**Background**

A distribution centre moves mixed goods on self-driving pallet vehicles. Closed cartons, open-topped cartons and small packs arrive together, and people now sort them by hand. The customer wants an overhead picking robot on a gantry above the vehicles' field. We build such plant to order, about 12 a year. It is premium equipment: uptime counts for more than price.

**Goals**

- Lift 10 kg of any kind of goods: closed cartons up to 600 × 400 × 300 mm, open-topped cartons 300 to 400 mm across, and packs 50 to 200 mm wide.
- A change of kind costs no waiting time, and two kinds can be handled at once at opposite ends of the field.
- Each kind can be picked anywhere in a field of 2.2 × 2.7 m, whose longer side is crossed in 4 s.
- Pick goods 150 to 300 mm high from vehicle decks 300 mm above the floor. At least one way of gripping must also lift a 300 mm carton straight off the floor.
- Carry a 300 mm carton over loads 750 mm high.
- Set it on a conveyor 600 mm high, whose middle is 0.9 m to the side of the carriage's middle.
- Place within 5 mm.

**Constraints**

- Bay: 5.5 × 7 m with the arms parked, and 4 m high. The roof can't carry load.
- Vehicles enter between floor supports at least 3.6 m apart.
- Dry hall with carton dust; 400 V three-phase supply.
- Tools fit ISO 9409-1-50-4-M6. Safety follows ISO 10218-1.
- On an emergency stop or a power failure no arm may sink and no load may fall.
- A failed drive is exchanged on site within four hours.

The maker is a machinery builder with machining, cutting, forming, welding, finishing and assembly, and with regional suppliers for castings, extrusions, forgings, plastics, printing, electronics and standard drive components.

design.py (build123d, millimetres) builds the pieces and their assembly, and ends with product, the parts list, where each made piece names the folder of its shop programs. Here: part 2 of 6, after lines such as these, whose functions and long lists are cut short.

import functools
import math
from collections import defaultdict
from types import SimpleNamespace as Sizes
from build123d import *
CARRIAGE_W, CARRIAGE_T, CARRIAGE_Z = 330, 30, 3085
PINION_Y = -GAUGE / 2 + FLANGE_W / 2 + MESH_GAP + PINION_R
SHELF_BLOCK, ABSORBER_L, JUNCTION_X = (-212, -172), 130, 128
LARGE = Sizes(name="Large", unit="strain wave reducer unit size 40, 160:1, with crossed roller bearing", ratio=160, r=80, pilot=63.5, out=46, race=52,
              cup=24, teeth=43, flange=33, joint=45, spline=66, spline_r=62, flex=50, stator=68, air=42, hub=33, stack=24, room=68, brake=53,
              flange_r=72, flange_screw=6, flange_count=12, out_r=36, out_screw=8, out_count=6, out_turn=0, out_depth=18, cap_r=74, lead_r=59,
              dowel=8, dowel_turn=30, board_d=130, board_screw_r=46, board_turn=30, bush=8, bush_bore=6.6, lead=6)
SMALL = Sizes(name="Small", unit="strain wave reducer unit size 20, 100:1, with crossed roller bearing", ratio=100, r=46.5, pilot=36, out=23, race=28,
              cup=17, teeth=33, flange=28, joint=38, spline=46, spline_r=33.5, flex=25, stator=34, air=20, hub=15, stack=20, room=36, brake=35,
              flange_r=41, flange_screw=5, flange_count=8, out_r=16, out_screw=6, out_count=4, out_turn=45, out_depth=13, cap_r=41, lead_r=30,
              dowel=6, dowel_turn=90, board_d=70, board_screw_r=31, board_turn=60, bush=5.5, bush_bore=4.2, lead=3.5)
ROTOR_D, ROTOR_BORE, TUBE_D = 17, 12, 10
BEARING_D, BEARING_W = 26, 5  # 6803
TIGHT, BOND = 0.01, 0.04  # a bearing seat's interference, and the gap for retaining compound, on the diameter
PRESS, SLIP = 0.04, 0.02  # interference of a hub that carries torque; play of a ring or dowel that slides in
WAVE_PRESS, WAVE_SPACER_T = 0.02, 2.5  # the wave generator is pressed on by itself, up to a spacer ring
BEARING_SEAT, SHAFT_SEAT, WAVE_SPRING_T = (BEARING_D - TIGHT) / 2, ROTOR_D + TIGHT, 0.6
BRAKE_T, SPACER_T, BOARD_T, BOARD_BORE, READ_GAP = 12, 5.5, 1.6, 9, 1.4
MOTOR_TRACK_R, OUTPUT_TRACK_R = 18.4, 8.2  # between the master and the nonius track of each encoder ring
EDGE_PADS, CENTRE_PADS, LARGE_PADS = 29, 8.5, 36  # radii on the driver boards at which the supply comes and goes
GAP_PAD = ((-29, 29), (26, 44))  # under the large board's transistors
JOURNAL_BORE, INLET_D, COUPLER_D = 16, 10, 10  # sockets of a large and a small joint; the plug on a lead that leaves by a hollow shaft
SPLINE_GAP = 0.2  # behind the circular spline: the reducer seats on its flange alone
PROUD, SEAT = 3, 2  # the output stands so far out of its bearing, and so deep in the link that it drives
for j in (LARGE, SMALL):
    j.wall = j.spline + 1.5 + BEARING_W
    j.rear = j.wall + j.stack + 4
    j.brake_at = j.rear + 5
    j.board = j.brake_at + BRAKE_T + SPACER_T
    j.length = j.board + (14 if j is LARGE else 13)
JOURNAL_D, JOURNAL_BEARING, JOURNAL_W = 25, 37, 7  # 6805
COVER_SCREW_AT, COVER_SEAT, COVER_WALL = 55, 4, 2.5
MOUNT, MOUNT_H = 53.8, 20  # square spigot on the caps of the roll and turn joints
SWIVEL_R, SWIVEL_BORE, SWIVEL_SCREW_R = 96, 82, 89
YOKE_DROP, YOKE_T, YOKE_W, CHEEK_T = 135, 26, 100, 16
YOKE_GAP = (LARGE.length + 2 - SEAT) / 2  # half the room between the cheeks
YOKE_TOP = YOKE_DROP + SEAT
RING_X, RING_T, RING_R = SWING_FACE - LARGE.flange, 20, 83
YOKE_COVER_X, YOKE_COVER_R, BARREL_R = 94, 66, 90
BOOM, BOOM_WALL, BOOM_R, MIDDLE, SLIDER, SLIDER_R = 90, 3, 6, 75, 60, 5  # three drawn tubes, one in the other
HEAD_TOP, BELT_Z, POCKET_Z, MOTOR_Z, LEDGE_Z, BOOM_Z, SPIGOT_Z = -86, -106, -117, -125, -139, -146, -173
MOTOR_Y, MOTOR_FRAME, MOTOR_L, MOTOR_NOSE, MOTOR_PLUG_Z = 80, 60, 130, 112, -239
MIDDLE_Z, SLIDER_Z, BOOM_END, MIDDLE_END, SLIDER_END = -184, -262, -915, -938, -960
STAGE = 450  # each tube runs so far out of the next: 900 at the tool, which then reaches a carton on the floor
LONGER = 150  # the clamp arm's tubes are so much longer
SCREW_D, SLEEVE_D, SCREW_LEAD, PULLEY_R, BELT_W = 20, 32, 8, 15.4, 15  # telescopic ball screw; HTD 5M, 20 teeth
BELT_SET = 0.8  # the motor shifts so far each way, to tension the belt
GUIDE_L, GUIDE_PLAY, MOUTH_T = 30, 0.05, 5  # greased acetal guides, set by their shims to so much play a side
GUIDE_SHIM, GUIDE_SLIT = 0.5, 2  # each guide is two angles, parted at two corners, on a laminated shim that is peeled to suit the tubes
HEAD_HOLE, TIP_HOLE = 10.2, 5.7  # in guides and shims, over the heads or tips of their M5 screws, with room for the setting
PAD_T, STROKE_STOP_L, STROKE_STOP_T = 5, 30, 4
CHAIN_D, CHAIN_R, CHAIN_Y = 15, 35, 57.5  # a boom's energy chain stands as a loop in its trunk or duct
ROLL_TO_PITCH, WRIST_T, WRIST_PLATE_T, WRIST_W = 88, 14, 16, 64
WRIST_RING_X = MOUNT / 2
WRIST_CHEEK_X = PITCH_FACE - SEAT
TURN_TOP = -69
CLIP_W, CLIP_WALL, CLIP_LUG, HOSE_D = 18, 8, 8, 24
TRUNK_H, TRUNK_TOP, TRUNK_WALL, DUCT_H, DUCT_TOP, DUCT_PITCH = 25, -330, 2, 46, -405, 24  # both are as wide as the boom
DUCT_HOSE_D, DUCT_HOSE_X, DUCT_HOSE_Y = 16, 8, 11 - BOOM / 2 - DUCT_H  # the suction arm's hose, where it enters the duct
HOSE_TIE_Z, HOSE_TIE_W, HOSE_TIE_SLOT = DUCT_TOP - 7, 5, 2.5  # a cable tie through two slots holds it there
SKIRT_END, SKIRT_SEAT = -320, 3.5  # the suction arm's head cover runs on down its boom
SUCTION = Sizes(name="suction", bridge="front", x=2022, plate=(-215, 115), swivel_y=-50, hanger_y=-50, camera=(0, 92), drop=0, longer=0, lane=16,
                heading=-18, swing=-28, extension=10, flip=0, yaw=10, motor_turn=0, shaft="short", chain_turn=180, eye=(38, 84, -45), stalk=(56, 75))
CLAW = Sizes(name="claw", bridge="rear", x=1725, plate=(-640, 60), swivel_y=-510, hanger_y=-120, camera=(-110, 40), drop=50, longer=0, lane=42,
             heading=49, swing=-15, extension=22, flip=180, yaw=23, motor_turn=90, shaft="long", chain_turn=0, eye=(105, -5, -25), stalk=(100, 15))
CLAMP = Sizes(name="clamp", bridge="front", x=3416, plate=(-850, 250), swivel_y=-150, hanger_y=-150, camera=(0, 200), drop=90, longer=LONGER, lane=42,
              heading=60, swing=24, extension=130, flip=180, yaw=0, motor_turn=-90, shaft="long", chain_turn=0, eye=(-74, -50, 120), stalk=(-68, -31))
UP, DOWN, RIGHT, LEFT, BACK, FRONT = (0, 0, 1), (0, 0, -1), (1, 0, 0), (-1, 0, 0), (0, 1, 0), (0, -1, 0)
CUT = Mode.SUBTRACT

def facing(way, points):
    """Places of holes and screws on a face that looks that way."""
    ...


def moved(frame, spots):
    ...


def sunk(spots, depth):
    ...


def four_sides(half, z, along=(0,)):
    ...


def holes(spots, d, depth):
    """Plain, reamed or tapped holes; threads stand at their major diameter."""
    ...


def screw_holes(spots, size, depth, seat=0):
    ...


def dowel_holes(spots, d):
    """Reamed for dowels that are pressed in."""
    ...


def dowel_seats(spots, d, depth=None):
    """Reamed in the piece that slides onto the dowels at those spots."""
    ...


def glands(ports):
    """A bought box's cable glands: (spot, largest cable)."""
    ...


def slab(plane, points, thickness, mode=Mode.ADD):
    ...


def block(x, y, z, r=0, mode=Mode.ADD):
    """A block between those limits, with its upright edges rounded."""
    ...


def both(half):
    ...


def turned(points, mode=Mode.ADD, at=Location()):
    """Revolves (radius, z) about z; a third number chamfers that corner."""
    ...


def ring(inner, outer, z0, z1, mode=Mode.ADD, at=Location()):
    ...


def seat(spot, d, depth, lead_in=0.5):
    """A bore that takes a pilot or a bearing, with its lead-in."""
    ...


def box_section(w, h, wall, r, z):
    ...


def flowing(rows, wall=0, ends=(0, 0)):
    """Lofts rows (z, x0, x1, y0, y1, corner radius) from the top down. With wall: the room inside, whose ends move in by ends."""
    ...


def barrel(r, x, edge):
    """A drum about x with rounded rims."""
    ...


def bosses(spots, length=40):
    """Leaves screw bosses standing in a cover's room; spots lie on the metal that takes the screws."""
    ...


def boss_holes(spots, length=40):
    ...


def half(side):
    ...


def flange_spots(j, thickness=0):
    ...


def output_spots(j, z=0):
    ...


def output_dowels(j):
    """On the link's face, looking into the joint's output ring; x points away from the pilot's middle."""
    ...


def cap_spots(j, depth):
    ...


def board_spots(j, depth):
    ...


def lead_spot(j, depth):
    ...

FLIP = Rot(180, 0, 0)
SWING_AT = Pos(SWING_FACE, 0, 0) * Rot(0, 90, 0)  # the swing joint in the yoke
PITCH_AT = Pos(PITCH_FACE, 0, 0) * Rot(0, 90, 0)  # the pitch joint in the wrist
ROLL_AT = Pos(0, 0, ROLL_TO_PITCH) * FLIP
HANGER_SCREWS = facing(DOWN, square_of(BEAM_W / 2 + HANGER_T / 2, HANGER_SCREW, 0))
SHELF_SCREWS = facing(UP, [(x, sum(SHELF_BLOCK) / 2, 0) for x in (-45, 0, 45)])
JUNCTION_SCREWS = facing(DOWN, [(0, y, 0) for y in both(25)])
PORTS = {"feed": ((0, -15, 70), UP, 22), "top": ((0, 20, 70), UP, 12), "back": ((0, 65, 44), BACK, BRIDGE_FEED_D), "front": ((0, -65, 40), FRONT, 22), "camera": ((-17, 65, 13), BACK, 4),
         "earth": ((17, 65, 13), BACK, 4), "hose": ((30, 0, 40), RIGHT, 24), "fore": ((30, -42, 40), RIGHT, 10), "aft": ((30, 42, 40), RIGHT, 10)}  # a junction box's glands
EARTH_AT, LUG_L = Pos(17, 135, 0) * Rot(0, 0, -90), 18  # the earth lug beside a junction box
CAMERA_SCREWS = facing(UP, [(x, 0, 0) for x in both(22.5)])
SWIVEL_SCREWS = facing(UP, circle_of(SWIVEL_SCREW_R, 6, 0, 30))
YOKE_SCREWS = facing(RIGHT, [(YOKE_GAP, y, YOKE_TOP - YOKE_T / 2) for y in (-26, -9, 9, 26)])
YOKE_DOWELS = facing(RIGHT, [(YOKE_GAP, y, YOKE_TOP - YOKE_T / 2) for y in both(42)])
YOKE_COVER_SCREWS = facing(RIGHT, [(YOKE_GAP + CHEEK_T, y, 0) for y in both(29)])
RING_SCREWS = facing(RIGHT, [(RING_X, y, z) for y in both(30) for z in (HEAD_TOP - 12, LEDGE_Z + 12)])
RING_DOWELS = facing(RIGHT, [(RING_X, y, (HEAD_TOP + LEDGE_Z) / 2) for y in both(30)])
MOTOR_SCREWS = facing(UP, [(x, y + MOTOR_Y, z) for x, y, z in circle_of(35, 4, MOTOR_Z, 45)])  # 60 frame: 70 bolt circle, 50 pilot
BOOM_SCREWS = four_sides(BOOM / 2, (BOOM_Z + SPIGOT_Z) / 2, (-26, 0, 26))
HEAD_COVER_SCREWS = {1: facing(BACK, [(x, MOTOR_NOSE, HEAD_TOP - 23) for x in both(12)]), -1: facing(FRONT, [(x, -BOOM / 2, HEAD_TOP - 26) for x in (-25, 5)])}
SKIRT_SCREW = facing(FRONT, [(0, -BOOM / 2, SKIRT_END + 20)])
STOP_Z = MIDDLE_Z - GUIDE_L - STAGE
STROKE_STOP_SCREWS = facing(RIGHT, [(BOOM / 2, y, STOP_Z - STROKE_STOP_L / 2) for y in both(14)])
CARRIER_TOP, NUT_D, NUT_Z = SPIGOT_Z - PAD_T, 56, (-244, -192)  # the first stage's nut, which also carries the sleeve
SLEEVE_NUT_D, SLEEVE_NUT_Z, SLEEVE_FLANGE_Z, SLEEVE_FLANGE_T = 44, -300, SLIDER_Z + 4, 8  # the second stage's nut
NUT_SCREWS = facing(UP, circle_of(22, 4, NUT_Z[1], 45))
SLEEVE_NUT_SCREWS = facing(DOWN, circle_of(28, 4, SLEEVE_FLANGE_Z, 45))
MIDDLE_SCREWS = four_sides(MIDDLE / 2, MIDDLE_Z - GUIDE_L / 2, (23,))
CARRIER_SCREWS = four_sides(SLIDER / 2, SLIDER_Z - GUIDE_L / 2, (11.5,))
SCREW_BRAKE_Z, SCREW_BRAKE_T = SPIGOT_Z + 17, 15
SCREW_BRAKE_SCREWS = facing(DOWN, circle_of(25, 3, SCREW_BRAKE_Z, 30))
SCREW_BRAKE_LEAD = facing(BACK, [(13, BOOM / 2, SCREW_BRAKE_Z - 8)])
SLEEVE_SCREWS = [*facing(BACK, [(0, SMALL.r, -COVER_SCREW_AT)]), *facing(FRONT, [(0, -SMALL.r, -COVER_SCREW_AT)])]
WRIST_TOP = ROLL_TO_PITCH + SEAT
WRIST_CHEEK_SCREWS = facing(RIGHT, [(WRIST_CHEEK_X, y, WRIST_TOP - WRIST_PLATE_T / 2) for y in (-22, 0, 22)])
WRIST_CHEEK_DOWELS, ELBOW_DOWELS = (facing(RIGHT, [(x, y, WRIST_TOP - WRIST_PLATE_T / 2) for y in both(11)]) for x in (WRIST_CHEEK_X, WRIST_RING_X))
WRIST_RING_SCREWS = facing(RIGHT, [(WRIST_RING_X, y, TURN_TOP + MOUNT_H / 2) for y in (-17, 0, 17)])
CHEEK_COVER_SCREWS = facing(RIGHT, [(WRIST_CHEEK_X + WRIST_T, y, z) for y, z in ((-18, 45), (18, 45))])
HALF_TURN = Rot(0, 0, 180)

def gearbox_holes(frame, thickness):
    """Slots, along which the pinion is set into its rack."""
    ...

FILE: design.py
def swivel_at(arm):
    """The swivel joint, from the middle of the trolley at the carriage plate's underside."""
    return Pos(0, arm.swivel_y, -arm.drop - PROUD) * FLIP


def junction_at(arm):
    return Pos(JUNCTION_X, arm.swivel_y, CARRIAGE_T)


ABSORBER_AT = facing(LEFT, [(-CARRIAGE_W / 2, SUCTION.swivel_y, CARRIAGE_T / 2)])


def carriage_plate(arm):
    top = Pos(0, arm.swivel_y, CARRIAGE_T)
    with BuildPart() as part:
        block(both(CARRIAGE_W / 2), arm.plate, (0, CARRIAGE_T), 6)
        if arm.drop:
            holes([top], 2 * SWIVEL_BORE, CARRIAGE_T)
            seat(Pos(0, arm.swivel_y, 0) * FLIP, 2 * SWIVEL_R + 0.1, SEAT)
            screw_holes(moved(top, SWIVEL_SCREWS), 6, CARRIAGE_T)
            gearbox_holes(Pos(0, PINION_Y, 0), CARRIAGE_T)
        else:
            seat(top, 2 * LARGE.pilot + 0.05, CARRIAGE_T)
            holes(sunk(SHELF_SCREWS, -CARRIAGE_T), 8, 22)
            screw_holes(moved(swivel_at(arm), flange_spots(LARGE, CARRIAGE_T)), 6, CARRIAGE_T, CARRIAGE_T - RING_T)
        screw_holes(moved(Pos(0, arm.hanger_y, 0), HANGER_SCREWS), 8, CARRIAGE_T, 10)
        screw_holes(moved(junction_at(arm), sunk(JUNCTION_SCREWS, -CARRIAGE_T)), 4, CARRIAGE_T, 5)
        holes([junction_at(arm) * EARTH_AT], 5, 10)
        screw_holes(moved(Pos(*arm.camera, CARRIAGE_T), CAMERA_SCREWS), 4, CARRIAGE_T)
        holes([Pos(arm.camera[0], arm.camera[1], CARRIAGE_T)], 9, CARRIAGE_T)
        if arm is CLAMP:
            holes(ABSORBER_AT, 8, 17)
    return part.part


def make_suction_carriage_plate():
    return carriage_plate(SUCTION)


def make_claw_carriage_plate():
    return carriage_plate(CLAW)


def make_clamp_carriage_plate():
    return carriage_plate(CLAMP)


def make_junction_box():
    with BuildPart() as part:
        block(both(30), both(65), (0, 70), 6)
        chamfer(edges().group_by(Axis.Z)[-1], 3)
        glands([(facing(along, [at])[0], d) for at, along, d in PORTS.values()])
        holes(JUNCTION_SCREWS, 4, 8)
    return part.part


def make_depth_camera():
    with BuildPart() as part:
        block(both(45), both(12.5), (-25, 0), 12)
        holes(facing(DOWN, [(x, 0, -25) for x in (-25, 5, 25)]), 11, 1)
        holes(CAMERA_SCREWS, 4, 8)
    return part.part


def swivel_housing(drop):
    """Hangs under the carriage plate and carries the swivel joint on its floor; drawn as that joint stands."""
    top, floor = -PROUD - drop - SEAT, RING_T - LARGE.flange
    with BuildPart() as part:
        turned([(LARGE.pilot + 0.025, floor), (LARGE.r, floor), (LARGE.r, -PROUD), (SWIVEL_R, -PROUD, 6), (SWIVEL_R, top, 0.5), (SWIVEL_BORE, top, 0.5), (SWIVEL_BORE, -LARGE.flange),
                (LARGE.pilot + 0.025, -LARGE.flange, 0.5)])
        screw_holes(flange_spots(LARGE, RING_T), 6, RING_T)
        holes(moved(Pos(0, 0, top) * FLIP, SWIVEL_SCREWS), 6, 14)
    return part.part


def make_short_swivel_housing():
    return swivel_housing(CLAW.drop)


def make_long_swivel_housing():
    return swivel_housing(CLAMP.drop)


# ------------------------------------------------------------------ rotary joints: z = 0 is the output face, the motor lies behind it
def rollers(j, gap):
    middle = -(j.cup + 9) / 2
    return [(j.race + gap, middle + 3), (j.race + 3 + gap, middle), (j.race + gap, middle - 3)]


def output_ring(j):
    with BuildPart() as part:
        turned([(TUBE_D / 2 + 0.03, 0), (j.out, 0, 0.5), (j.out, -9), (j.race, -9), *rollers(j, 0), (j.race, -j.cup), (TUBE_D / 2 + 0.03, -j.cup)])
        holes(output_spots(j), j.out_screw, j.out_depth)
        dowel_seats(output_dowels(j), j.dowel)
    return part.part


def outer_ring(j):
    with BuildPart() as part:
        turned([(j.race + 0.05, -PROUD), (j.pilot, -PROUD, 0.5), (j.pilot, -j.flange), (j.r, -j.flange), (j.r, -j.joint), (j.spline_r, -j.joint),
                (j.spline_r, -j.teeth), (j.race + 0.05, -j.teeth), *rollers(j, 0.05)[::-1]])
        screw_holes(flange_spots(j), j.flange_screw, j.joint - j.flange)
    return part.part


def lip_seal(j):
    with BuildPart() as part:
        turned([(j.out + 1, -PROUD), (j.race + 0.05, -PROUD), (j.race + 0.05, -8), (j.race - 1, -8), (j.race - 1, -5), (j.out + 2, -5), (j.out + 1.5, -8), (j.out, -7)])
    return part.part


def circular_spline(j):
    with BuildPart() as part:
        ring(j.flex + 0.1, j.spline_r, -j.spline, -j.teeth)
    return part.part


def flexspline(j):
    with BuildPart() as part:
        turned([(TUBE_D / 2 + 0.5, -j.cup), (j.flex, -j.cup), (j.flex, 0.5 - j.spline), (j.flex - 0.8, 0.5 - j.spline), (j.flex - 0.8, -j.cup - 1),
                (j.flex / 2, -j.cup - 1), (j.flex / 2, -j.cup - 4), (TUBE_D / 2 + 0.5, -j.cup - 4)])
    return part.part


def wave_generator(j):
    bore = (SHAFT_SEAT - WAVE_PRESS) / 2
    with BuildPart() as part:
        turned([(bore, -j.teeth), (13, -j.teeth), (13, -j.teeth - 3), (j.flex - 0.9, -j.teeth - 3), (j.flex - 0.9, 1 - j.spline), (bore, 1 - j.spline)])
    return part.part


def joint_housing(j):
    floor = -j.spline - SPLINE_GAP
    with BuildPart() as part:
        turned([(j.spline_r + 0.02, -j.joint, 0.5), (j.r, -j.joint, 0.5), (j.r, -j.rear, 0.5), (j.stator, -j.rear, 0.5), (j.stator, -j.wall - 4), (j.stator - 2, -j.wall - 4),
                (j.stator - 2, -j.wall), (BEARING_SEAT, -j.wall, 0.3), (BEARING_SEAT, BEARING_W - j.wall), (11.5, BEARING_W - j.wall), (11.5, floor), (j.spline_r + 0.02, floor)])
        holes(flange_spots(j, j.flange - j.joint), j.flange_screw, 15 if j is LARGE else 13)
        holes(cap_spots(j, j.rear), 4, 11)
        if j is SMALL:
            holes(SLEEVE_SCREWS, 4, 9.5)
    return part.part


def stator(j):
    front, back, r = -j.wall - 1, -j.wall - 1 - j.stack, j.stator - 0.03
    with BuildPart() as part:
        turned([(j.air + 2, front, 1), (r - 3, front, 1), (r - 3, front - 3), (r, front - 3), (r, back + 3), (r - 2, back + 3), (r - 2, back, 1), (j.air + 2, back, 1),
                (j.air + 2, back + 3), (j.air + 0.4, back + 3), (j.air + 0.4, front - 3), (j.air + 2, front - 3)])
    return part.part


def rotor(j):
    with BuildPart() as part:
        ring(j.hub + 0.03, j.air, -j.wall - j.stack + 1, -j.wall - 3)
    return part.part


def rotor_shaft(j):
    r, end, back = SHAFT_SEAT / 2, 4 - j.board, 2 - j.rear
    with BuildPart() as part:
        turned([(ROTOR_BORE / 2, -j.teeth), (r, -j.teeth, 0.5), (r, -j.wall), (9.8, -j.wall), (9.8, -j.wall - 1), (j.hub + 1.5, -j.wall - 1), (j.hub + 1.5, -j.wall - 3),
                (j.hub, -j.wall - 3), (j.hub, back + 2, 0.5), (9.8, back + 2), (9.8, back), (r, back), (r, end, 0.5), (ROTOR_BORE / 2, end)])
    return part.part


def end_shield(j):
    """The rear bearing is bonded in it while a wave spring takes up the end play."""
    front, flange, bore = 2 - j.rear, -j.rear - 4, (BEARING_D + BOND) / 2
    floor = front - BEARING_W - WAVE_SPRING_T
    with BuildPart() as part:
        turned([(bore, front, 0.3), (j.stator - 0.02, front, 0.5), (j.stator - 0.02, -j.rear), (j.r, -j.rear), (j.r, flange), (j.room - 0.05, flange),
                (j.room - 0.05, -j.brake_at, 0.3), (11.5, -j.brake_at), (11.5, floor), (bore, floor)])
        screw_holes(cap_spots(j, j.rear + 4), 4, 4)
        holes(board_spots(j, j.brake_at), 3, 7)
        holes(lead_spot(j, j.brake_at), j.bush, 7)
    return part.part


def brake(j):
    front, back = -j.brake_at, -j.brake_at - BRAKE_T
    with BuildPart() as part:
        turned([(26.5, front), (j.brake, front), (j.brake, back), (12.5, back), (12.5, front - 2.6), (26.5, front - 2.6)])
        screw_holes(board_spots(j, -back), 3, BRAKE_T)
        if j.lead_r < j.brake:
            holes(lead_spot(j, -back), j.bush_bore, BRAKE_T)
    return part.part


def brake_disc(j):
    front, bore = -j.brake_at - 0.2, (SHAFT_SEAT + BOND) / 2
    with BuildPart() as part:
        turned([(bore, front), (26, front), (26, front - 2.2), (12, front - 2.2), (12, front - 8), (bore, front - 8)])
    return part.part


def encoder_tube(j):
    with BuildPart() as part:
        ring(TUBE_D / 2 - 1, TUBE_D / 2, READ_GAP - j.board, -2)
    return part.part


def make_motor_encoder_ring():
    """z = 0 is the board's underside."""
    with BuildPart() as part:
        turned([(ROTOR_D / 2 + 0.03, 8), (11.5, 8), (11.5, 5), (MOTOR_TRACK_R + 4, 5), (MOTOR_TRACK_R + 4, READ_GAP), (MOTOR_TRACK_R - 4, READ_GAP), (MOTOR_TRACK_R - 4, 4), (ROTOR_D / 2 + 0.03, 4)])
    return part.part


def make_output_encoder_ring():
    with BuildPart() as part:
        ring(TUBE_D / 2 + 0.03, OUTPUT_TRACK_R + 4, READ_GAP, 3.8)
    return part.part


def make_board_spacer():
    return bearing_ring(3.2, 6, SPACER_T)


def make_wave_spring():
    return bearing_ring(21, BEARING_D - 0.2, WAVE_SPRING_T)


def make_wave_spacer():
    return bearing_ring(ROTOR_D + 0.1, 19.8, WAVE_SPACER_T)


def lead_bush(j):
    return bearing_ring(j.bush_bore, j.bush - BOND, 7)


def make_gap_pad():
    """Leads the transistors' heat into the brake's steel back, and so into the housing; z = 0 is the board's underside."""
    with BuildPart() as part:
        block(*GAP_PAD, (0, SPACER_T))
    return part.part


def socket(d, length):
    """A round socket with a keyway, which is wired to the board before the cap goes on; z = 0 is its face."""
    with BuildPart() as part:
        ring(0, (d - BOND) / 2, -length, 0)
        ring(0, d / 2 - 1.5, -SOCKET_DEPTH, 0, CUT)
        block((0, d / 2 - 0.6), both(0.8), (-SOCKET_DEPTH, 0), mode=CUT)
    return part.part


def plug(d, body, neck, length, angled):
    """The keyed push-pull plug for a socket of d; an angled one lets its cable out toward x."""
    nose = d / 2 - 1.55
    with BuildPart() as part:
        turned([(0, 0.5 - SOCKET_DEPTH), (nose, 0.5 - SOCKET_DEPTH, 0.5), (nose, 0), (d / 2 - 0.5, 0), (d / 2 - 0.5, neck), (body / 2, neck), (body / 2, length, 1), (0, length)])
        block((0, d / 2 - 0.7), both(0.7), (1 - SOCKET_DEPTH, 0))
        if angled:
            ring(0, (length - neck) / 2 - 1, 0, body, at=Pos(0, 0, (neck + length) / 2) * Rot(0, 90, 0))
    return part.part


SOCKET_DEPTH = 7
INLET_PLUG, SWIVEL_PLUG, SWING_PLUG = (Sizes(body=body, neck=neck, length=length) for body, neck, length in ((12, 4.5, 14.5), (17, 3, 19), (16, 3, 36)))


def make_inlet_socket():
    return socket(INLET_D, 10)


def make_journal_socket():
    return socket(JOURNAL_BORE, 12)


def make_inlet_plug():
    return plug(INLET_D, **vars(INLET_PLUG), angled=True)


def make_swivel_plug():
    return plug(JOURNAL_BORE, **vars(SWIVEL_PLUG), angled=True)


def make_swing_plug():
    return plug(JOURNAL_BORE, **vars(SWING_PLUG), angled=False)


def driver_board(j, wires):
    """wires: (drill, places) of the supply's and the motor's solder pads."""
    with BuildPart() as part:
        ring(BOARD_BORE / 2, j.board_d / 2, 0, BOARD_T)
        holes(moved(FLIP, board_spots(j, BOARD_T)), 3.2, BOARD_T)
        for d, places in wires:
            holes(facing(UP, [(x, y, BOARD_T) for x, y in places]), d, BOARD_T)
    return part.part


def make_driver_board():
    return driver_board(SMALL, [(2.15, [(x, y) for x in (EDGE_PADS, CENTRE_PADS) for y in both(3)]), (1.6, [(x, -SMALL.lead_r) for x in (-4.8, 0, 4.8)])])


def make_large_driver_board():
    return driver_board(LARGE, [(3, [*[(LARGE_PADS, y) for y in both(3.6)], *[(x, -LARGE.lead_r) for x in (-7.2, 0, 7.2)]])])


def cap_body(j, centre):
    rim, inside = -j.rear - 4, -j.board - 10
    turned([(j.room, rim, 0.3), (j.r, rim, 0.5), (j.r, -j.length, 1), *centre, (centre[-1][0], inside), (j.room, inside)])
    screw_holes(cap_spots(j, j.length), 4, j.length + rim, 4.5)


def make_large_cap():
    """Its hollow journal is the swing joint's second bearing, and holds the socket."""
    end, shoulder, r = -LARGE.length - 2 - JOURNAL_W - 1, -LARGE.length - 2, (JOURNAL_D - SLIP) / 2
    with BuildPart() as part:
        cap_body(LARGE, [(14.2, -LARGE.length), (14.2, shoulder), (r, shoulder), (r, end, 0.5), (JOURNAL_BORE / 2, end, 1)])
    return part.part


SIDE_INLET = [Plane((SMALL.r, 0, -SMALL.board - 4.8), x_dir=UP, z_dir=RIGHT).location]
JOURNAL_END = Pos(0, 0, -LARGE.length - 3 - JOURNAL_W) * FLIP


def make_small_cap():
    with BuildPart() as part:
        cap_body(SMALL, [(0, -SMALL.length)])
        holes(SIDE_INLET, INLET_D, 11.5)
    return part.part


def make_mount_cap():
    """A cap with a square spigot, by which the roll joint sits in the sliding boom and the turn joint hangs on the wrist."""
    middle = -SMALL.length - MOUNT_H / 2
    with BuildPart() as part:
        cap_body(SMALL, [(0, -SMALL.length)])
        block(both(MOUNT / 2), both(MOUNT / 2), (-SMALL.length - MOUNT_H, -SMALL.length), 3)
        holes(four_sides(MOUNT / 2, middle), 6, 13)
        holes(facing(LEFT, [(-MOUNT / 2, y, middle) for y in both(17)]), 6, 13)
        holes(SIDE_INLET, INLET_D, 11.5)
    return part.part


def bearing_ring(inner, outer, width):
    with BuildPart() as part:
        ring(inner / 2, outer / 2, 0, width)
    return part.part


def make_rotor_bearing_inner():
    return bearing_ring(ROTOR_D, 19.9, BEARING_W)


def make_rotor_bearing_outer():
    return bearing_ring(20, BEARING_D, BEARING_W)


def make_journal_bearing_inner():
    return bearing_ring(JOURNAL_D, 28.8, JOURNAL_W)


def make_journal_bearing_outer():
    return bearing_ring(28.9, JOURNAL_BEARING, JOURNAL_W)


# ------------------------------------------------------------------ shoulder: the origin lies on the swing axis
def output_face(j, frame, thickness):
    """Recess, sunk screws, dowel holes and cable hole by which a link of that thickness sits on a joint's output."""
    outside = frame * Pos(0, 0, thickness - SEAT)
    seat(frame * Pos(0, 0, -SEAT) * FLIP, 2 * j.out + 0.05, SEAT)
    screw_holes(moved(outside, output_spots(j)), j.out_screw, thickness - SEAT, j.out_screw + 0.5)
    dowel_holes(moved(frame, output_dowels(j)), j.dowel)
    holes([outside], COUPLER_D + 1, thickness - SEAT)


def flange_face(j, frame, thickness):
    """Bore and screw holes by which a link carries a joint's housing."""
    seat(frame * Pos(0, 0, -j.flange) * FLIP, 2 * j.pilot + 0.05, thickness)
    screw_holes(moved(frame, flange_spots(j, thickness)), j.flange_screw, thickness)


def paddle(x, thickness, r, half_width, end):
    """A plate across x: round about the origin, with a straight arm that reaches z = end."""
    with BuildSketch(Plane.YZ.offset(x)) as sketch:
        Circle(r)
        with Locations((0, end / 2)):
            Rectangle(2 * half_width, abs(end))
        if r > half_width:
            fillet([v for v in vertices() if abs(abs(v.X) - half_width) < 0.01 and abs(v.Y) < r], 12)
    extrude(sketch.sketch, thickness, dir=RIGHT)


SWIVEL_OUTPUT = Pos(0, 0, YOKE_DROP) * FLIP


def make_yoke_top():
    with BuildPart() as part:
        block(both(YOKE_GAP), both(YOKE_W / 2), (YOKE_TOP - YOKE_T, YOKE_TOP))
        output_face(LARGE, SWIVEL_OUTPUT, YOKE_T)
        holes([*YOKE_SCREWS, *moved(HALF_TURN, YOKE_SCREWS)], 8, 20)
        dowel_holes([*YOKE_DOWELS, *moved(HALF_TURN, YOKE_DOWELS)], 8)
    return part.part


def yoke_cheek():
    paddle(YOKE_GAP, CHEEK_T, YOKE_W / 2, YOKE_W / 2, YOKE_TOP)
    screw_holes(sunk(YOKE_SCREWS, -CHEEK_T), 8, CHEEK_T, 8.5)
    dowel_seats(YOKE_DOWELS, 8)
    holes(YOKE_COVER_SCREWS, 4, 10)


def make_drive_cheek():
    with BuildPart() as part:
        yoke_cheek()
        output_face(LARGE, SWING_AT, CHEEK_T)
    return part.part


def make_bearing_cheek():
    inside = facing(LEFT, [(YOKE_GAP, 0, 0)])
    with BuildPart() as part:
        yoke_cheek()
        seat(inside[0], JOURNAL_BEARING - TIGHT, JOURNAL_W)
        holes(inside, JOURNAL_BEARING - 4, CHEEK_T)
    return part.part


def yoke_skin(wall):
    r = YOKE_COVER_R - wall
    with BuildPart() as skin:
        paddle(0.2 - wall, YOKE_COVER_X - 0.2, r, r, YOKE_DROP + wall)
        fillet(faces().sort_by(Axis.X)[-1].edges().sort_by(Axis.Z)[:-1], 27 - wall)
    return skin.part


PLUG_HOLE_R = SWING_PLUG.body / 2 + 1


def make_yoke_cover():
    """One of two that meet in the middle of the yoke; only its side is screwed down, so its wall is thicker than the other covers'."""
    side, hood = YOKE_GAP + 0.5, YOKE_TOP - YOKE_T - 3
    with BuildPart() as room:
        add(yoke_skin(COVER_WALL + 1))
        bosses(YOKE_COVER_SCREWS)
        slab(Plane.XZ.offset(-80), [(-5, -80), (side, -80), (side, hood, 15), (-5, hood)], 160)
    with BuildPart() as part:
        add(yoke_skin(0))
        add(room.part, mode=CUT)
        screw_holes(sunk(YOKE_COVER_SCREWS, -20), 4, 20)
        holes(facing(RIGHT, [(YOKE_COVER_X, 0, 0)]), 2 * PLUG_HOLE_R, 5)
    return part.part


SHOULDER_CAP_SCREWS = facing(UP, [(0, spot.position.Y, 2) for spot in YOKE_COVER_SCREWS])


def make_shoulder_cap():
    with BuildPart() as part:
        with BuildSketch(Plane.XZ) as crown:
            with BuildLine():
                Polyline((PLUG_HOLE_R, 7), (PLUG_HOLE_R, 0), (38.5, 0), (38.5, 2))
                ThreePointArc((38.5, 2), (22, 5.7), (PLUG_HOLE_R, 7))
            make_face()
        revolve(axis=Axis.Z)
        screw_holes(sunk(SHOULDER_CAP_SCREWS, -6), 4, 8, 6)
    return part.part


# ------------------------------------------------------------------ boom: the same origin, drawn retracted
def make_boom_ring():
    with BuildPart() as part:
        paddle(RING_X, RING_T, RING_R, BOOM / 2, LEDGE_Z)
        flange_face(LARGE, SWING_AT, RING_T)
        screw_holes(sunk(RING_SCREWS, -RING_T), 8, RING_T, 8.5)
        dowel_seats(RING_DOWELS, 8)
    return part.part


SCREW_BEARING = Sizes(bore=15, d=35, top=MOTOR_Z, bottom=MOTOR_Z - 16)  # double-row angular contact
PLUG = BOOM / 2 - BOOM_WALL - 0.1

def make_belt_housing():
    """Closes the outer boom, and carries the ball screw's bearing and, on its nose, the motor."""
    edge = BOOM / 2
    with BuildPart() as part:
        block(both(edge), both(edge), (BOOM_Z, LEDGE_Z), BOOM_R)
        slab(Plane.XY.offset(LEDGE_Z), [(-edge, -edge, BOOM_R), (RING_X, -edge), (RING_X, edge), (-edge, edge, BOOM_R)], MOTOR_Z - LEDGE_Z)
        slab(Plane.XY.offset(MOTOR_Z), [(-edge, -edge, BOOM_R), (RING_X, -edge), (RING_X, MOTOR_NOSE, 6), (-31, MOTOR_NOSE, 6), (-31, edge, 7), (-edge, edge, BOOM_R)], HEAD_TOP - MOTOR_Z)
        block(both(PLUG), both(PLUG), (SPIGOT_Z, BOOM_Z), 4)
        with BuildSketch(Plane.XY.offset(POCKET_Z)):
            with Locations((0, MOTOR_Y / 2)):
                SlotCenterToCenter(MOTOR_Y, 40, rotation=90)
        extrude(amount=HEAD_TOP - POCKET_Z, mode=CUT)
        seat(Pos(0, 0, POCKET_Z), SCREW_BEARING.d + BOND, POCKET_Z - SCREW_BEARING.bottom)
        ring(0, 15, SPIGOT_Z, POCKET_Z, CUT)
        ring(0, 31, SPIGOT_Z, SCREW_BRAKE_Z, CUT)
        holes(SCREW_BRAKE_SCREWS, 3, 9)
        holes(sunk(SCREW_BRAKE_LEAD, edge - PLUG), 3.4, 15)
        seat(Pos(0, MOTOR_Y, MOTOR_Z) * FLIP, 50 + 2 * BELT_SET, 3.5)
        holes([Pos(0, MOTOR_Y, POCKET_Z)], 20, POCKET_Z - MOTOR_Z)
        holes(sunk(MOTOR_SCREWS, MOTOR_Z - HEAD_TOP), 5 + 2 * BELT_SET, HEAD_TOP - MOTOR_Z)
        holes(RING_SCREWS, 8, 16)
        dowel_holes(RING_DOWELS, 8)
        holes(sunk(BOOM_SCREWS, edge - PLUG), 6, 12)
        holes([*HEAD_COVER_SCREWS[1], *HEAD_COVER_SCREWS[-1]], 4, 9.5)
    return part.part


def mouth_screws(tube, end):
    """Tapped in the tube's wall, and set with 1.5 Nm and thread locker; their tips hold the bush in shear."""
    right = facing(RIGHT, [(tube / 2, y, end + 10) for y in both(20)])
    return [*right, *moved(HALF_TURN, right)]


def mount_screws(longer):
    return four_sides(SLIDER / 2, SLIDER_END - longer + MOUNT_H / 2)


GROMMET_D = 5.5


def make_brake_lead_grommet():
    with BuildPart() as part:
        turned([(1.1, -BOOM_WALL), ((GROMMET_D - BOND) / 2, -BOOM_WALL, 0.5), ((GROMMET_D - BOND) / 2, 0), (4, 0), (4, 1.5), (1.1, 1.5)])
    return part.part


def outer_boom(longer, skirt=False):
    with BuildPart() as part:
        box_section(BOOM, BOOM, BOOM_WALL, BOOM_R, (BOOM_END - longer, BOOM_Z))
        screw_holes(BOOM_SCREWS, 6, BOOM_WALL)
        screw_holes([*STROKE_STOP_SCREWS, *moved(HALF_TURN, STROKE_STOP_SCREWS)], 5, BOOM_WALL)
        holes(mouth_screws(BOOM, BOOM_END - longer), 5, BOOM_WALL)
        holes(SCREW_BRAKE_LEAD, GROMMET_D, BOOM_WALL)
        if skirt:
            holes(SKIRT_SCREW, 4, BOOM_WALL)
    return part.part


def make_outer_boom():
    return outer_boom(0, skirt=True)


def make_black_outer_boom():
    return outer_boom(0)


def make_long_outer_boom():
    return outer_boom(LONGER)


def middle_boom(longer):
    with BuildPart() as part:
        box_section(MIDDLE, MIDDLE, BOOM_WALL, SLIDER_R, (MIDDLE_END - longer, MIDDLE_Z))
        screw_holes(MIDDLE_SCREWS, 5, BOOM_WALL)
        holes(mouth_screws(MIDDLE, MIDDLE_END - longer), 5, BOOM_WALL)
    return part.part


def make_middle_boom():
    return middle_boom(0)


def make_long_middle_boom():
    return middle_boom(LONGER)


def sliding_boom(longer):
    with BuildPart() as part:
        box_section(SLIDER, SLIDER, BOOM_WALL, SLIDER_R, (SLIDER_END - longer, SLIDER_Z))
        screw_holes(CARRIER_SCREWS, 5, BOOM_WALL)
        screw_holes(mount_screws(longer), 6, BOOM_WALL)
    return part.part


def make_sliding_boom():
    return sliding_boom(0)


def make_long_sliding_boom():
    return sliding_boom(LONGER)


def carrier_body(tube, host, top, head_top, screws, depth):
    """A spigot in the tube's upper end, under a head that runs clear in the next larger tube."""
    spigot = tube / 2 - BOOM_WALL - 0.1
    block(both(host / 2 - BOOM_WALL - 1), both(host / 2 - BOOM_WALL - 1), (top, head_top), 6)
    block(both(spigot), both(spigot), (top - GUIDE_L, top), 3)
    holes(sunk(screws, tube / 2 - spigot), 5, depth)


def make_nut_carrier():
    with BuildPart() as part:
        carrier_body(MIDDLE, BOOM, MIDDLE_Z, CARRIER_TOP, MIDDLE_SCREWS, 9)
        seat(Pos(0, 0, MIDDLE_Z - GUIDE_L) * FLIP, NUT_D + 0.1, NUT_Z[1] - MIDDLE_Z + GUIDE_L)
        ring(0, SCREW_D / 2 + 2, NUT_Z[1], CARRIER_TOP, CUT)
        screw_holes(sunk(NUT_SCREWS, NUT_Z[1] - CARRIER_TOP), 5, CARRIER_TOP - NUT_Z[1], 6)
    return part.part


SLEEVE_CARRIER_H = SLEEVE_FLANGE_Z - SLIDER_Z + GUIDE_L


def make_sleeve_nut_carrier():
    with BuildPart() as part:
        carrier_body(SLIDER, MIDDLE, SLIDER_Z, SLEEVE_FLANGE_Z, CARRIER_SCREWS, 6)
        seat(Pos(0, 0, SLEEVE_FLANGE_Z), SLEEVE_NUT_D + 0.1, SLEEVE_CARRIER_H)
        screw_holes(sunk(SLEEVE_NUT_SCREWS, -SLEEVE_CARRIER_H), 5, SLEEVE_CARRIER_H)
    return part.part


def angle_half(side):
    """Keeps the walls that look to +x and +y, or those opposite."""
    way = Vector(side, side, 0).normalized()
    split(bisect_by=Plane(way * GUIDE_SLIT / 2, z_dir=way), keep=Keep.TOP)


def guide_ring(tube, host, top, screws):
    """One of two halves round a tube's upper end, which run in the next larger tube; the heads of the carrier's screws hold it by its two holes"""
    outside, z = host / 2 - BOOM_WALL - GUIDE_PLAY, (top - GUIDE_L, top)
    with BuildPart() as part:
        block(both(outside), both(outside), z, 4)
        block(both(tube / 2 + GUIDE_SHIM), both(tube / 2 + GUIDE_SHIM), z, SLIDER_R + GUIDE_SHIM, CUT)
        holes(sunk(screws, tube / 2 - outside), HEAD_HOLE, outside - tube / 2)
        angle_half(1)
    return part.part


def ring_shim(tube, top, screws):
    """A strip that is folded round the tube, under its guide ring"""
    with BuildPart() as part:
        box_section(tube + 2 * GUIDE_SHIM, tube + 2 * GUIDE_SHIM, GUIDE_SHIM, SLIDER_R + GUIDE_SHIM, (top - GUIDE_L, top))
        holes(sunk(screws, -GUIDE_SHIM), HEAD_HOLE, GUIDE_SHIM)
    return part.part


def make_middle_guide_shim():
    return ring_shim(MIDDLE, MIDDLE_Z, MIDDLE_SCREWS)


def make_guide_shim():
    return ring_shim(SLIDER, SLIDER_Z, CARRIER_SCREWS)


def make_middle_guide_ring():
    return guide_ring(MIDDLE, BOOM, MIDDLE_Z, MIDDLE_SCREWS)


def make_guide_ring():
    return guide_ring(SLIDER, MIDDLE, SLIDER_Z, CARRIER_SCREWS)


CHAIN_ENDS = [Pos(x, CHAIN_Y, 0) for x in both(CHAIN_R)]  # fixed, moving
BRACKET_T, BRACKET_SCREWS = 8, facing(DOWN, [(x, 0, 0) for x in (14, 22)])


def mouth_bush(tube, runner, fixed_end, side=1):
    """One of two halves; z = 0 is the tube's end. On side 1 the flange has an eye for the chain's moving run; with fixed_end it also anchors the chain and closes the trunk."""
    plug, rim, eye = tube / 2 - BOOM_WALL - GUIDE_SHIM, tube / 2 + 1, CHAIN_D / 2 + 7
    right = [(rim, -rim, BOOM_R + 1), (rim, rim - 30, 12), (CHAIN_R + eye, rim - 10, 12), (CHAIN_R + eye, CHAIN_Y + eye, 8)]
    left = [(-x, y, r) for x, y, r in right[::-1]] if fixed_end else [(CHAIN_R - eye, CHAIN_Y + eye, 8), (CHAIN_R - eye, rim, 9), (-rim, rim, BOOM_R + 1), (-rim, -rim, BOOM_R + 1)]
    with BuildPart() as part:
        slab(Plane.XY.offset(-MOUTH_T), [*right, *left], MOUTH_T)
        block(both(plug), both(plug), (0, GUIDE_L), 4)
        block(both(runner / 2 + GUIDE_PLAY), both(runner / 2 + GUIDE_PLAY), (-MOUTH_T, GUIDE_L), SLIDER_R, CUT)
        holes(sunk(mouth_screws(tube, 0), tube / 2 - plug), TIP_HOLE, plug - runner / 2)
        holes(CHAIN_ENDS if fixed_end else CHAIN_ENDS[1:], CHAIN_D + 3, MOUTH_T)
        if fixed_end:
            holes(moved(CHAIN_ENDS[0] * Pos(0, 0, -MOUTH_T), BRACKET_SCREWS), 2.2, MOUTH_T)
        angle_half(side)
    return part.part


def make_mouth_bush():
    return mouth_bush(BOOM, MIDDLE, True)


def make_middle_mouth_bush():
    return mouth_bush(MIDDLE, SLIDER, False)


def make_plain_mouth_bush():
    return mouth_bush(BOOM, MIDDLE, True, -1)


def make_plain_middle_mouth_bush():
    return mouth_bush(MIDDLE, SLIDER, False, -1)


def bush_shim(tube, r):
    """A strip that lines the tube's mouth, behind its bush"""
    bore = tube - 2 * BOOM_WALL
    with BuildPart() as part:
        box_section(bore, bore, GUIDE_SHIM, r - BOOM_WALL, (0, GUIDE_L))
        holes(sunk(mouth_screws(tube, 0), BOOM_WALL), TIP_HOLE, GUIDE_SHIM)
    return part.part


def make_mouth_shim():
    return bush_shim(BOOM, BOOM_R)


def make_middle_mouth_shim():
    return bush_shim(MIDDLE, SLIDER_R)


def make_chain_bracket():
    """Takes the chain's last link, and grips the leads that leave it; z = 0 is the face that it hangs under"""
    with BuildPart() as part:
        block((-10, 26), both(9), (-BRACKET_T, 0), 4)
        holes([Location()], CHAIN_D + 0.2, BRACKET_T)
        holes(sunk(BRACKET_SCREWS, -BRACKET_T), 3.3, BRACKET_T)
    return part.part


COLLAR_Z, COLLAR_WALL, EYE_H = (4.5, 15), 4, 14


def lead_collar(arm):
    """Sits on the sliding boom's end, between the roll joint and the heads of its screws; tows the chain and holds the tool's hose. z = 0 is that end."""
    (x, y, z), side = arm.eye, SLIDER / 2 + COLLAR_WALL
    corner = [math.copysign(SLIDER / 2, v) for v in arm.stalk]
    with BuildPart() as part:
        block(both(side), both(side), (0.1, COLLAR_Z[1]), SLIDER_R + COLLAR_WALL)
        block((16, CHAIN_R + 28), (22, CHAIN_Y + 13), COLLAR_Z, 8)
        with BuildSketch(Plane.XY.offset(COLLAR_Z[0])):
            SlotCenterPoint([(a + b) / 2 for a, b in zip(corner, arm.stalk)], arm.stalk, 17)
        extrude(amount=COLLAR_Z[1] - COLLAR_Z[0])
        ring(0, 7.5, min(z, COLLAR_Z[0]), max(z + EYE_H, COLLAR_Z[1]), at=Pos(*arm.stalk))
        ring(0, HOSE_D / 2 + 6, z, z + EYE_H, at=Pos(x, y))
        ring(0, HOSE_D / 2 + 1, min(z, 0), max(z + EYE_H, COLLAR_Z[1]), CUT, Pos(x, y))
        block(both(SLIDER / 2 + 0.2), both(SLIDER / 2 + 0.2), (0, COLLAR_Z[1]), SLIDER_R, CUT)
        holes(four_sides(side + 1, MOUNT_H / 2), 10.9, COLLAR_WALL + 1)
        holes([Pos(CHAIN_R, CHAIN_Y, COLLAR_Z[1])], CHAIN_D + 1, COLLAR_Z[1])
        holes(moved(CHAIN_ENDS[1] * Pos(0, 0, COLLAR_Z[0]), BRACKET_SCREWS), 2.2, 9)
    return part.part


def make_suction_collar():
    return lead_collar(SUCTION)


def make_claw_collar():
    return lead_collar(CLAW)


def make_clamp_collar():
    return lead_collar(CLAMP)


def make_top_stop():
    with BuildPart() as part:
        block(both(39), both(39), (0, PAD_T), 6)
        ring(0, 31, 0, PAD_T, CUT)
    return part.part


def make_stroke_stop():
    inside = BOOM / 2 - BOOM_WALL
    with BuildPart() as part:
        block((inside - STROKE_STOP_T, inside), both(22), (STOP_Z - STROKE_STOP_L, STOP_Z))
        holes(sunk(STROKE_STOP_SCREWS, BOOM_WALL), 5, STROKE_STOP_T)
    return part.part


PULLEY_BORE, SHAFT_TOP = 14, BELT_Z + 11


def shaft_flat():
    block((PULLEY_BORE / 2 - 1, 10), both(10), (BELT_Z - 10, SHAFT_TOP), mode=CUT)


BRAKE_FLAT = SCREW_D / 2 - 1.5


def make_ball_screw():
    """Drives its nut, and turns the sleeve by ball grooves along its thread; the sleeve steadies its lower end."""
    end = NUT_Z[0] - STAGE - 6
    with BuildPart() as part:
        turned([(0, SHAFT_TOP), (PULLEY_BORE / 2, SHAFT_TOP), (PULLEY_BORE / 2, BELT_Z - 10), (7.5, BELT_Z - 10), (7.5, SCREW_BEARING.bottom),
                (SCREW_D / 2, SCREW_BEARING.bottom), (SCREW_D / 2, end, 1), (0, end)])
        shaft_flat()
        block((BRAKE_FLAT, SCREW_D), both(SCREW_D), (SPIGOT_Z, SCREW_BEARING.bottom), mode=CUT)
    return part.part


SLEEVE_TOP = NUT_Z[0] + 22


def make_ball_nut():
    """Its lower half holds the sleeve in a thrust bearing, which is drawn as a collar"""
    (low, high), bore, room = NUT_Z, SCREW_D / 2 + 0.05, SLEEVE_D / 2 + 0.05
    with BuildPart() as part:
        turned([(bore, high), (NUT_D / 2, high, 1), (NUT_D / 2, low, 1), (room, low), (room, SLEEVE_TOP - 10.05), (room + 4, SLEEVE_TOP - 10.05), (room + 4, SLEEVE_TOP + 0.05), (bore, SLEEVE_TOP + 0.05)])
        holes(NUT_SCREWS, 5, 14)
    return part.part


def make_screw_sleeve():
    """The second, hollow screw; the collar at its end stops its nut."""
    r, bore, end = SLEEVE_D / 2, SCREW_D / 2 + 0.05, SLEEVE_NUT_Z - STAGE
    with BuildPart() as part:
        turned([(bore, SLEEVE_TOP), (r + 4, SLEEVE_TOP), (r + 4, SLEEVE_TOP - 10), (r, SLEEVE_TOP - 10), (r, end), (r + 4, end), (r + 4, end - 6), (r - 4, end - 6), (r - 4, NUT_Z[0]), (bore, NUT_Z[0])])
    return part.part


def make_sleeve_nut():
    r, bore, flange = SLEEVE_NUT_D / 2, SLEEVE_D / 2 + 0.05, SLEEVE_FLANGE_Z + SLEEVE_FLANGE_T
    with BuildPart() as part:
        turned([(bore, NUT_Z[0]), (r, NUT_Z[0]), (r, flange), (33, flange), (33, SLEEVE_FLANGE_Z), (r, SLEEVE_FLANGE_Z), (r, SLEEVE_NUT_Z, 1), (bore, SLEEVE_NUT_Z)])
        holes(SLEEVE_NUT_SCREWS, 5, SLEEVE_FLANGE_T)
    return part.part


def make_screw_brake():
    """Holds the screw itself, and so the load, if the belt fails"""
    low = SCREW_BRAKE_Z - SCREW_BRAKE_T
    with BuildPart() as part:
        turned([(20.5, SCREW_BRAKE_Z), (30, SCREW_BRAKE_Z), (30, low), (13.5, low), (13.5, SCREW_BRAKE_Z - 3), (20.5, SCREW_BRAKE_Z - 3)])
        screw_holes(sunk(SCREW_BRAKE_SCREWS, -SCREW_BRAKE_T), 3, SCREW_BRAKE_T, 5)
    return part.part


def make_screw_brake_disc():
    top = SCREW_BRAKE_Z - 0.2
    with BuildPart() as part:
        turned([(0, top), (20, top), (20, top - 2.6), (13, top - 2.6), (13, top - 12), (0, top - 12)])
        with BuildSketch(Plane.XY.offset(top)):
            Circle((SCREW_D + BOND) / 2)
            with Locations((BRAKE_FLAT + BOND / 2 + 5, 0)):
                Rectangle(10, 2 * SCREW_D, mode=CUT)
        extrude(amount=-12, mode=CUT)
    return part.part


def make_screw_bearing_inner():
    return bearing_ring(SCREW_BEARING.bore, 23, SCREW_BEARING.top - SCREW_BEARING.bottom)


def make_screw_bearing_outer():
    return bearing_ring(23.1, SCREW_BEARING.d, SCREW_BEARING.top - SCREW_BEARING.bottom)


def make_lock_nut():
    with BuildPart() as part:
        turned([(7.5, 0), (10.5, 0), (12.5, 1.5), (12.5, 5), (7.5, 5)])
        with PolarLocations(12.5, 4):
            Box(3, 4, 12, mode=CUT)
    return part.part


def make_extension_motor():
    with BuildPart() as part:
        block(both(MOTOR_FRAME / 2), both(MOTOR_FRAME / 2), (MOTOR_Z - MOTOR_L, MOTOR_Z), 5)
        ring(0, 25, MOTOR_Z, MOTOR_Z + 3)
        ring(0, PULLEY_BORE / 2 + 0.05, MOTOR_Z - 80, MOTOR_Z + 3, CUT)
        holes(moved(Pos(0, -MOTOR_Y, 0), MOTOR_SCREWS), 5, 14)
    return part.part


def make_extension_motor_shaft():
    with BuildPart() as part:
        ring(0, PULLEY_BORE / 2, MOTOR_Z - 79.9, SHAFT_TOP)
        shaft_flat()
    return part.part


def pulley(rim):
    """Drawn to the belt's inner face, without teeth"""
    w = BELT_W / 2 + 1
    with BuildPart() as part:
        ring(0, PULLEY_R, -w - 1.5, w + 1.5)
        for z in (-w - 1.5, w) if rim else ():
            ring(0, rim, z, z + 1.5)
        with BuildSketch(Plane.XY.offset(-w - 1.5)):
            Circle((PULLEY_BORE + BOND) / 2)
            with Locations(((PULLEY_BORE + BOND) / 2 + 4, 0)):
                Rectangle(10, 20, mode=CUT)
        extrude(amount=2 * w + 3, mode=CUT)
    return part.part


def make_screw_pulley():
    return pulley(18)


def make_motor_pulley():
    """Without flanges: the slackened belt slides off it."""
    return pulley(0)


def make_washer():
    return bearing_ring(5.3, 10, 1)


def make_belt():
    with BuildPart() as part:
        with BuildSketch():
            with Locations((0, MOTOR_Y / 2)):
                SlotCenterToCenter(MOTOR_Y, 2 * PULLEY_R + 3.6, rotation=90)
                SlotCenterToCenter(MOTOR_Y, 2 * PULLEY_R, rotation=90, mode=CUT)
        extrude(amount=BELT_W / 2, both=True)
    return part.part


HEAD_NECK = [(-25, -62, 64, -74, 74, 22), (-86, -56, 63, -59, 59, 15), (-139, -53, 63, -53, 53, 12), (-171, -52, 56, -52, 52, 12), (-191, -49, 49, -49, 49, 10)]
MOTOR_HOOD = [(-69, -32, 36, 20, 106, 14), (-83, -38, 43, 20, 118, 10), (-171, -38, 43, 20, 118, 10), (-255, -36, 36, 20, 117, 10), (-289, -30, 30, 20, 92, 12), (-323, -22, 22, 20, 54, 12)]


def head_cover(side, skirt=False):
    """Drum round the swing joint that flows into the boom; the half on the motor's side carries its hood."""
    with BuildPart() as room:
        barrel(BARREL_R - 3.5, both(YOKE_GAP - 3.5), 4)
        barrel(LARGE.r + 1, both(YOKE_GAP + 2), 1)
        flowing(HEAD_NECK, COVER_WALL, (0, -1))
        if side > 0:
            flowing(MOTOR_HOOD, COVER_WALL, (COVER_WALL, COVER_WALL))
        block(both(BOOM / 2 + 0.5), both(BOOM / 2 + 0.5), (-340, -181), BOOM_R)
        bosses([*HEAD_COVER_SCREWS[side], *(SKIRT_SCREW if skirt else ())])
    with BuildPart() as part:
        barrel(BARREL_R, both(YOKE_GAP - 1), 8)
        flowing(HEAD_NECK)
        if side > 0:
            flowing(MOTOR_HOOD)
        if skirt:
            block(both(BOOM / 2 + SKIRT_SEAT), both(BOOM / 2 + SKIRT_SEAT), (SKIRT_END, HEAD_NECK[-1][0] + 6), 9)
        add(room.part, mode=CUT)
        half(side)
        boss_holes(HEAD_COVER_SCREWS[side])
        if side > 0:
            holes(facing(RIGHT, [(BOOM / 2, MOTOR_Y, MOTOR_PLUG_Z)]), 10, BOOM)
        if skirt:
            screw_holes(sunk(SKIRT_SCREW, -SKIRT_SEAT), 4, SKIRT_SEAT)
    return part.part


def make_motor_cover():
    return head_cover(1)


def make_head_cover():
    return head_cover(-1)


def make_skirted_head_cover():
    return head_cover(-1, skirt=True)


CLIP_SCREW = facing(BACK, [(BOOM / 2 + CLIP_WALL + 6, CLIP_LUG, 0)])


def hose_clip(depth, lug_turn, eye=None):
    """A slit band round the outer boom and a trunk of that depth, which one screw draws shut; with an eye for the hose."""
    z, outside, side = both(CLIP_W / 2), BOOM / 2 + CLIP_WALL, Rot(0, 0, lug_turn)
    lug, slit = (sorted(math.cos(math.radians(lug_turn)) * x for x in (start, outside + 12)) for start in (BOOM / 2, BOOM / 2 - 1))
    with BuildPart() as part:
        block(both(outside), (-outside, outside + depth), z, 3 + CLIP_WALL)
        block(lug, both(CLIP_LUG), z, 2)
        if eye:
            root = (eye[0], -BOOM / 2) if abs(eye[0]) < BOOM / 2 else (BOOM / 2, eye[1])
            with BuildSketch(Plane.XY.offset(z[0])):
                SlotCenterPoint([(a + b) / 2 for a, b in zip(root, eye)], eye, 14)
                with Locations(eye):
                    Circle(HOSE_D / 2 + 6)
                    Circle(HOSE_D / 2 + 2, mode=CUT)
            extrude(amount=CLIP_W)
        block(both(BOOM / 2), both(BOOM / 2), z, BOOM_R, CUT)
        block(both(BOOM / 2), (BOOM / 2, BOOM / 2 + depth), z, 3, CUT)
        block(both(BOOM / 2 - 2), (0, BOOM / 2 + depth / 2), z, mode=CUT)
        block(slit, both(0.75), z, mode=CUT)
        holes(moved(side, CLIP_SCREW), 3.3, CLIP_LUG)
        holes(moved(side, CLIP_SCREW), 2.2, 2 * CLIP_LUG)
    return part.part


def cable_trunk(longer):
    """Lies on the boom, under the hose clips; the chain's loop stands in it."""
    with BuildPart() as part:
        box_section(BOOM, TRUNK_H, TRUNK_WALL, 3, (BOOM_END - longer, TRUNK_TOP))
    return part.part


def make_cable_trunk():
    return cable_trunk(LONGER)


def make_black_cable_trunk():
    return cable_trunk(0)


NEAR_EYE, FAR_EYE = (-30, -68), (105, 0)
CLIPS = {"suction": ("Duct clip", 180, (-575, -865)), "claw": ("Hose standoff", 180, (-345, -735)), "clamp": ("Hose clip", 0, (-345, -895, -1035))}  # piece, side of its lug, heights


def make_hose_clip():
    return hose_clip(TRUNK_H, CLIPS["clamp"][1], NEAR_EYE)


def make_hose_standoff():
    return hose_clip(TRUNK_H, CLIPS["claw"][1], FAR_EYE)


def make_duct_clip():
    return hose_clip(DUCT_H, CLIPS["suction"][1])


def make_hose_duct():
    """Ribbed duct on the suction arm's boom, with the horn that parks a spare hose; the chain's loop stands in it, beside the hose that feeds it."""
    high, outside = DUCT_TOP, BOOM / 2 + DUCT_H
    with BuildPart() as part:
        block(both(BOOM / 2), (BOOM / 2, outside), (BOOM_END, high), 3)
        slab(Plane.YZ.offset(-12), [(outside - 2, high - 49), (outside + 58, high - 33, 30), (outside + 148, high - 47, 4), (outside + 150, high - 31, 4), (outside + 60, high - 11, 40), (outside - 2, high - 15)], 24)
        block(both(BOOM / 2 - TRUNK_WALL), (BOOM / 2 + TRUNK_WALL, outside - 3), (BOOM_END, high), mode=CUT)
        with BuildSketch(Plane.YZ):
            with Locations(*[(outside, BOOM_END + DUCT_PITCH * k) for k in range(3, 19)]):
                Rectangle(30, 9)
        extrude(amount=BOOM / 2, both=True, mode=CUT)
        with BuildSketch(Plane.XZ.offset(-outside)):
            with Locations(*[(x - DUCT_HOSE_X, HOSE_TIE_Z) for x in both((DUCT_HOSE_D + HOSE_TIE_SLOT) / 2)]):
                Rectangle(HOSE_TIE_SLOT, HOSE_TIE_W + 1)
        extrude(amount=DUCT_H / 2, mode=CUT)
    return part.part


# ------------------------------------------------------------------ wrist: the origin lies on the pitch axis
WRIST_PLATE_Z = (WRIST_TOP - WRIST_PLATE_T, WRIST_TOP)


def make_wrist_plate():
    with BuildPart() as part:
        slab(Plane.XY.offset(WRIST_PLATE_Z[0]), [(-WRIST_W / 2, -WRIST_W / 2, 30), (WRIST_CHEEK_X, -WRIST_W / 2), (WRIST_CHEEK_X, WRIST_W / 2), (-WRIST_W / 2, WRIST_W / 2, 30)], WRIST_PLATE_T)
        output_face(SMALL, ROLL_AT, WRIST_PLATE_T)
        holes(WRIST_CHEEK_SCREWS, 6, 16)
        dowel_holes(WRIST_CHEEK_DOWELS, 6)
    return part.part


def make_wrist_cheek():
    with BuildPart() as part:
        paddle(WRIST_CHEEK_X, WRIST_T, WRIST_W / 2, WRIST_W / 2, WRIST_TOP)
        output_face(SMALL, PITCH_AT, WRIST_T)
        screw_holes(sunk(WRIST_CHEEK_SCREWS, -WRIST_T), 6, WRIST_T, 6.5)
        dowel_seats(WRIST_CHEEK_DOWELS, 6, WRIST_T)
        holes(CHEEK_COVER_SCREWS, 4, 10)
        for start, depth in ((0, 9), (56, WRIST_T)):  # the cable's groove and window
            with BuildSketch(Plane.YZ.offset(WRIST_CHEEK_X + WRIST_T)):
                with Locations((0, (start + 68) / 2)):
                    SlotCenterToCenter(68 - start, COUPLER_D + 1, rotation=90)
            extrude(amount=-depth, mode=CUT)
    return part.part


def make_wrist_ring():
    with BuildPart() as part:
        paddle(WRIST_RING_X, WRIST_T, SMALL.r, 27, TURN_TOP)
        flange_face(SMALL, PITCH_AT, WRIST_T)
        screw_holes(sunk(WRIST_RING_SCREWS, -WRIST_T), 6, WRIST_T, 6.5)
    return part.part


ELBOW_W = 72
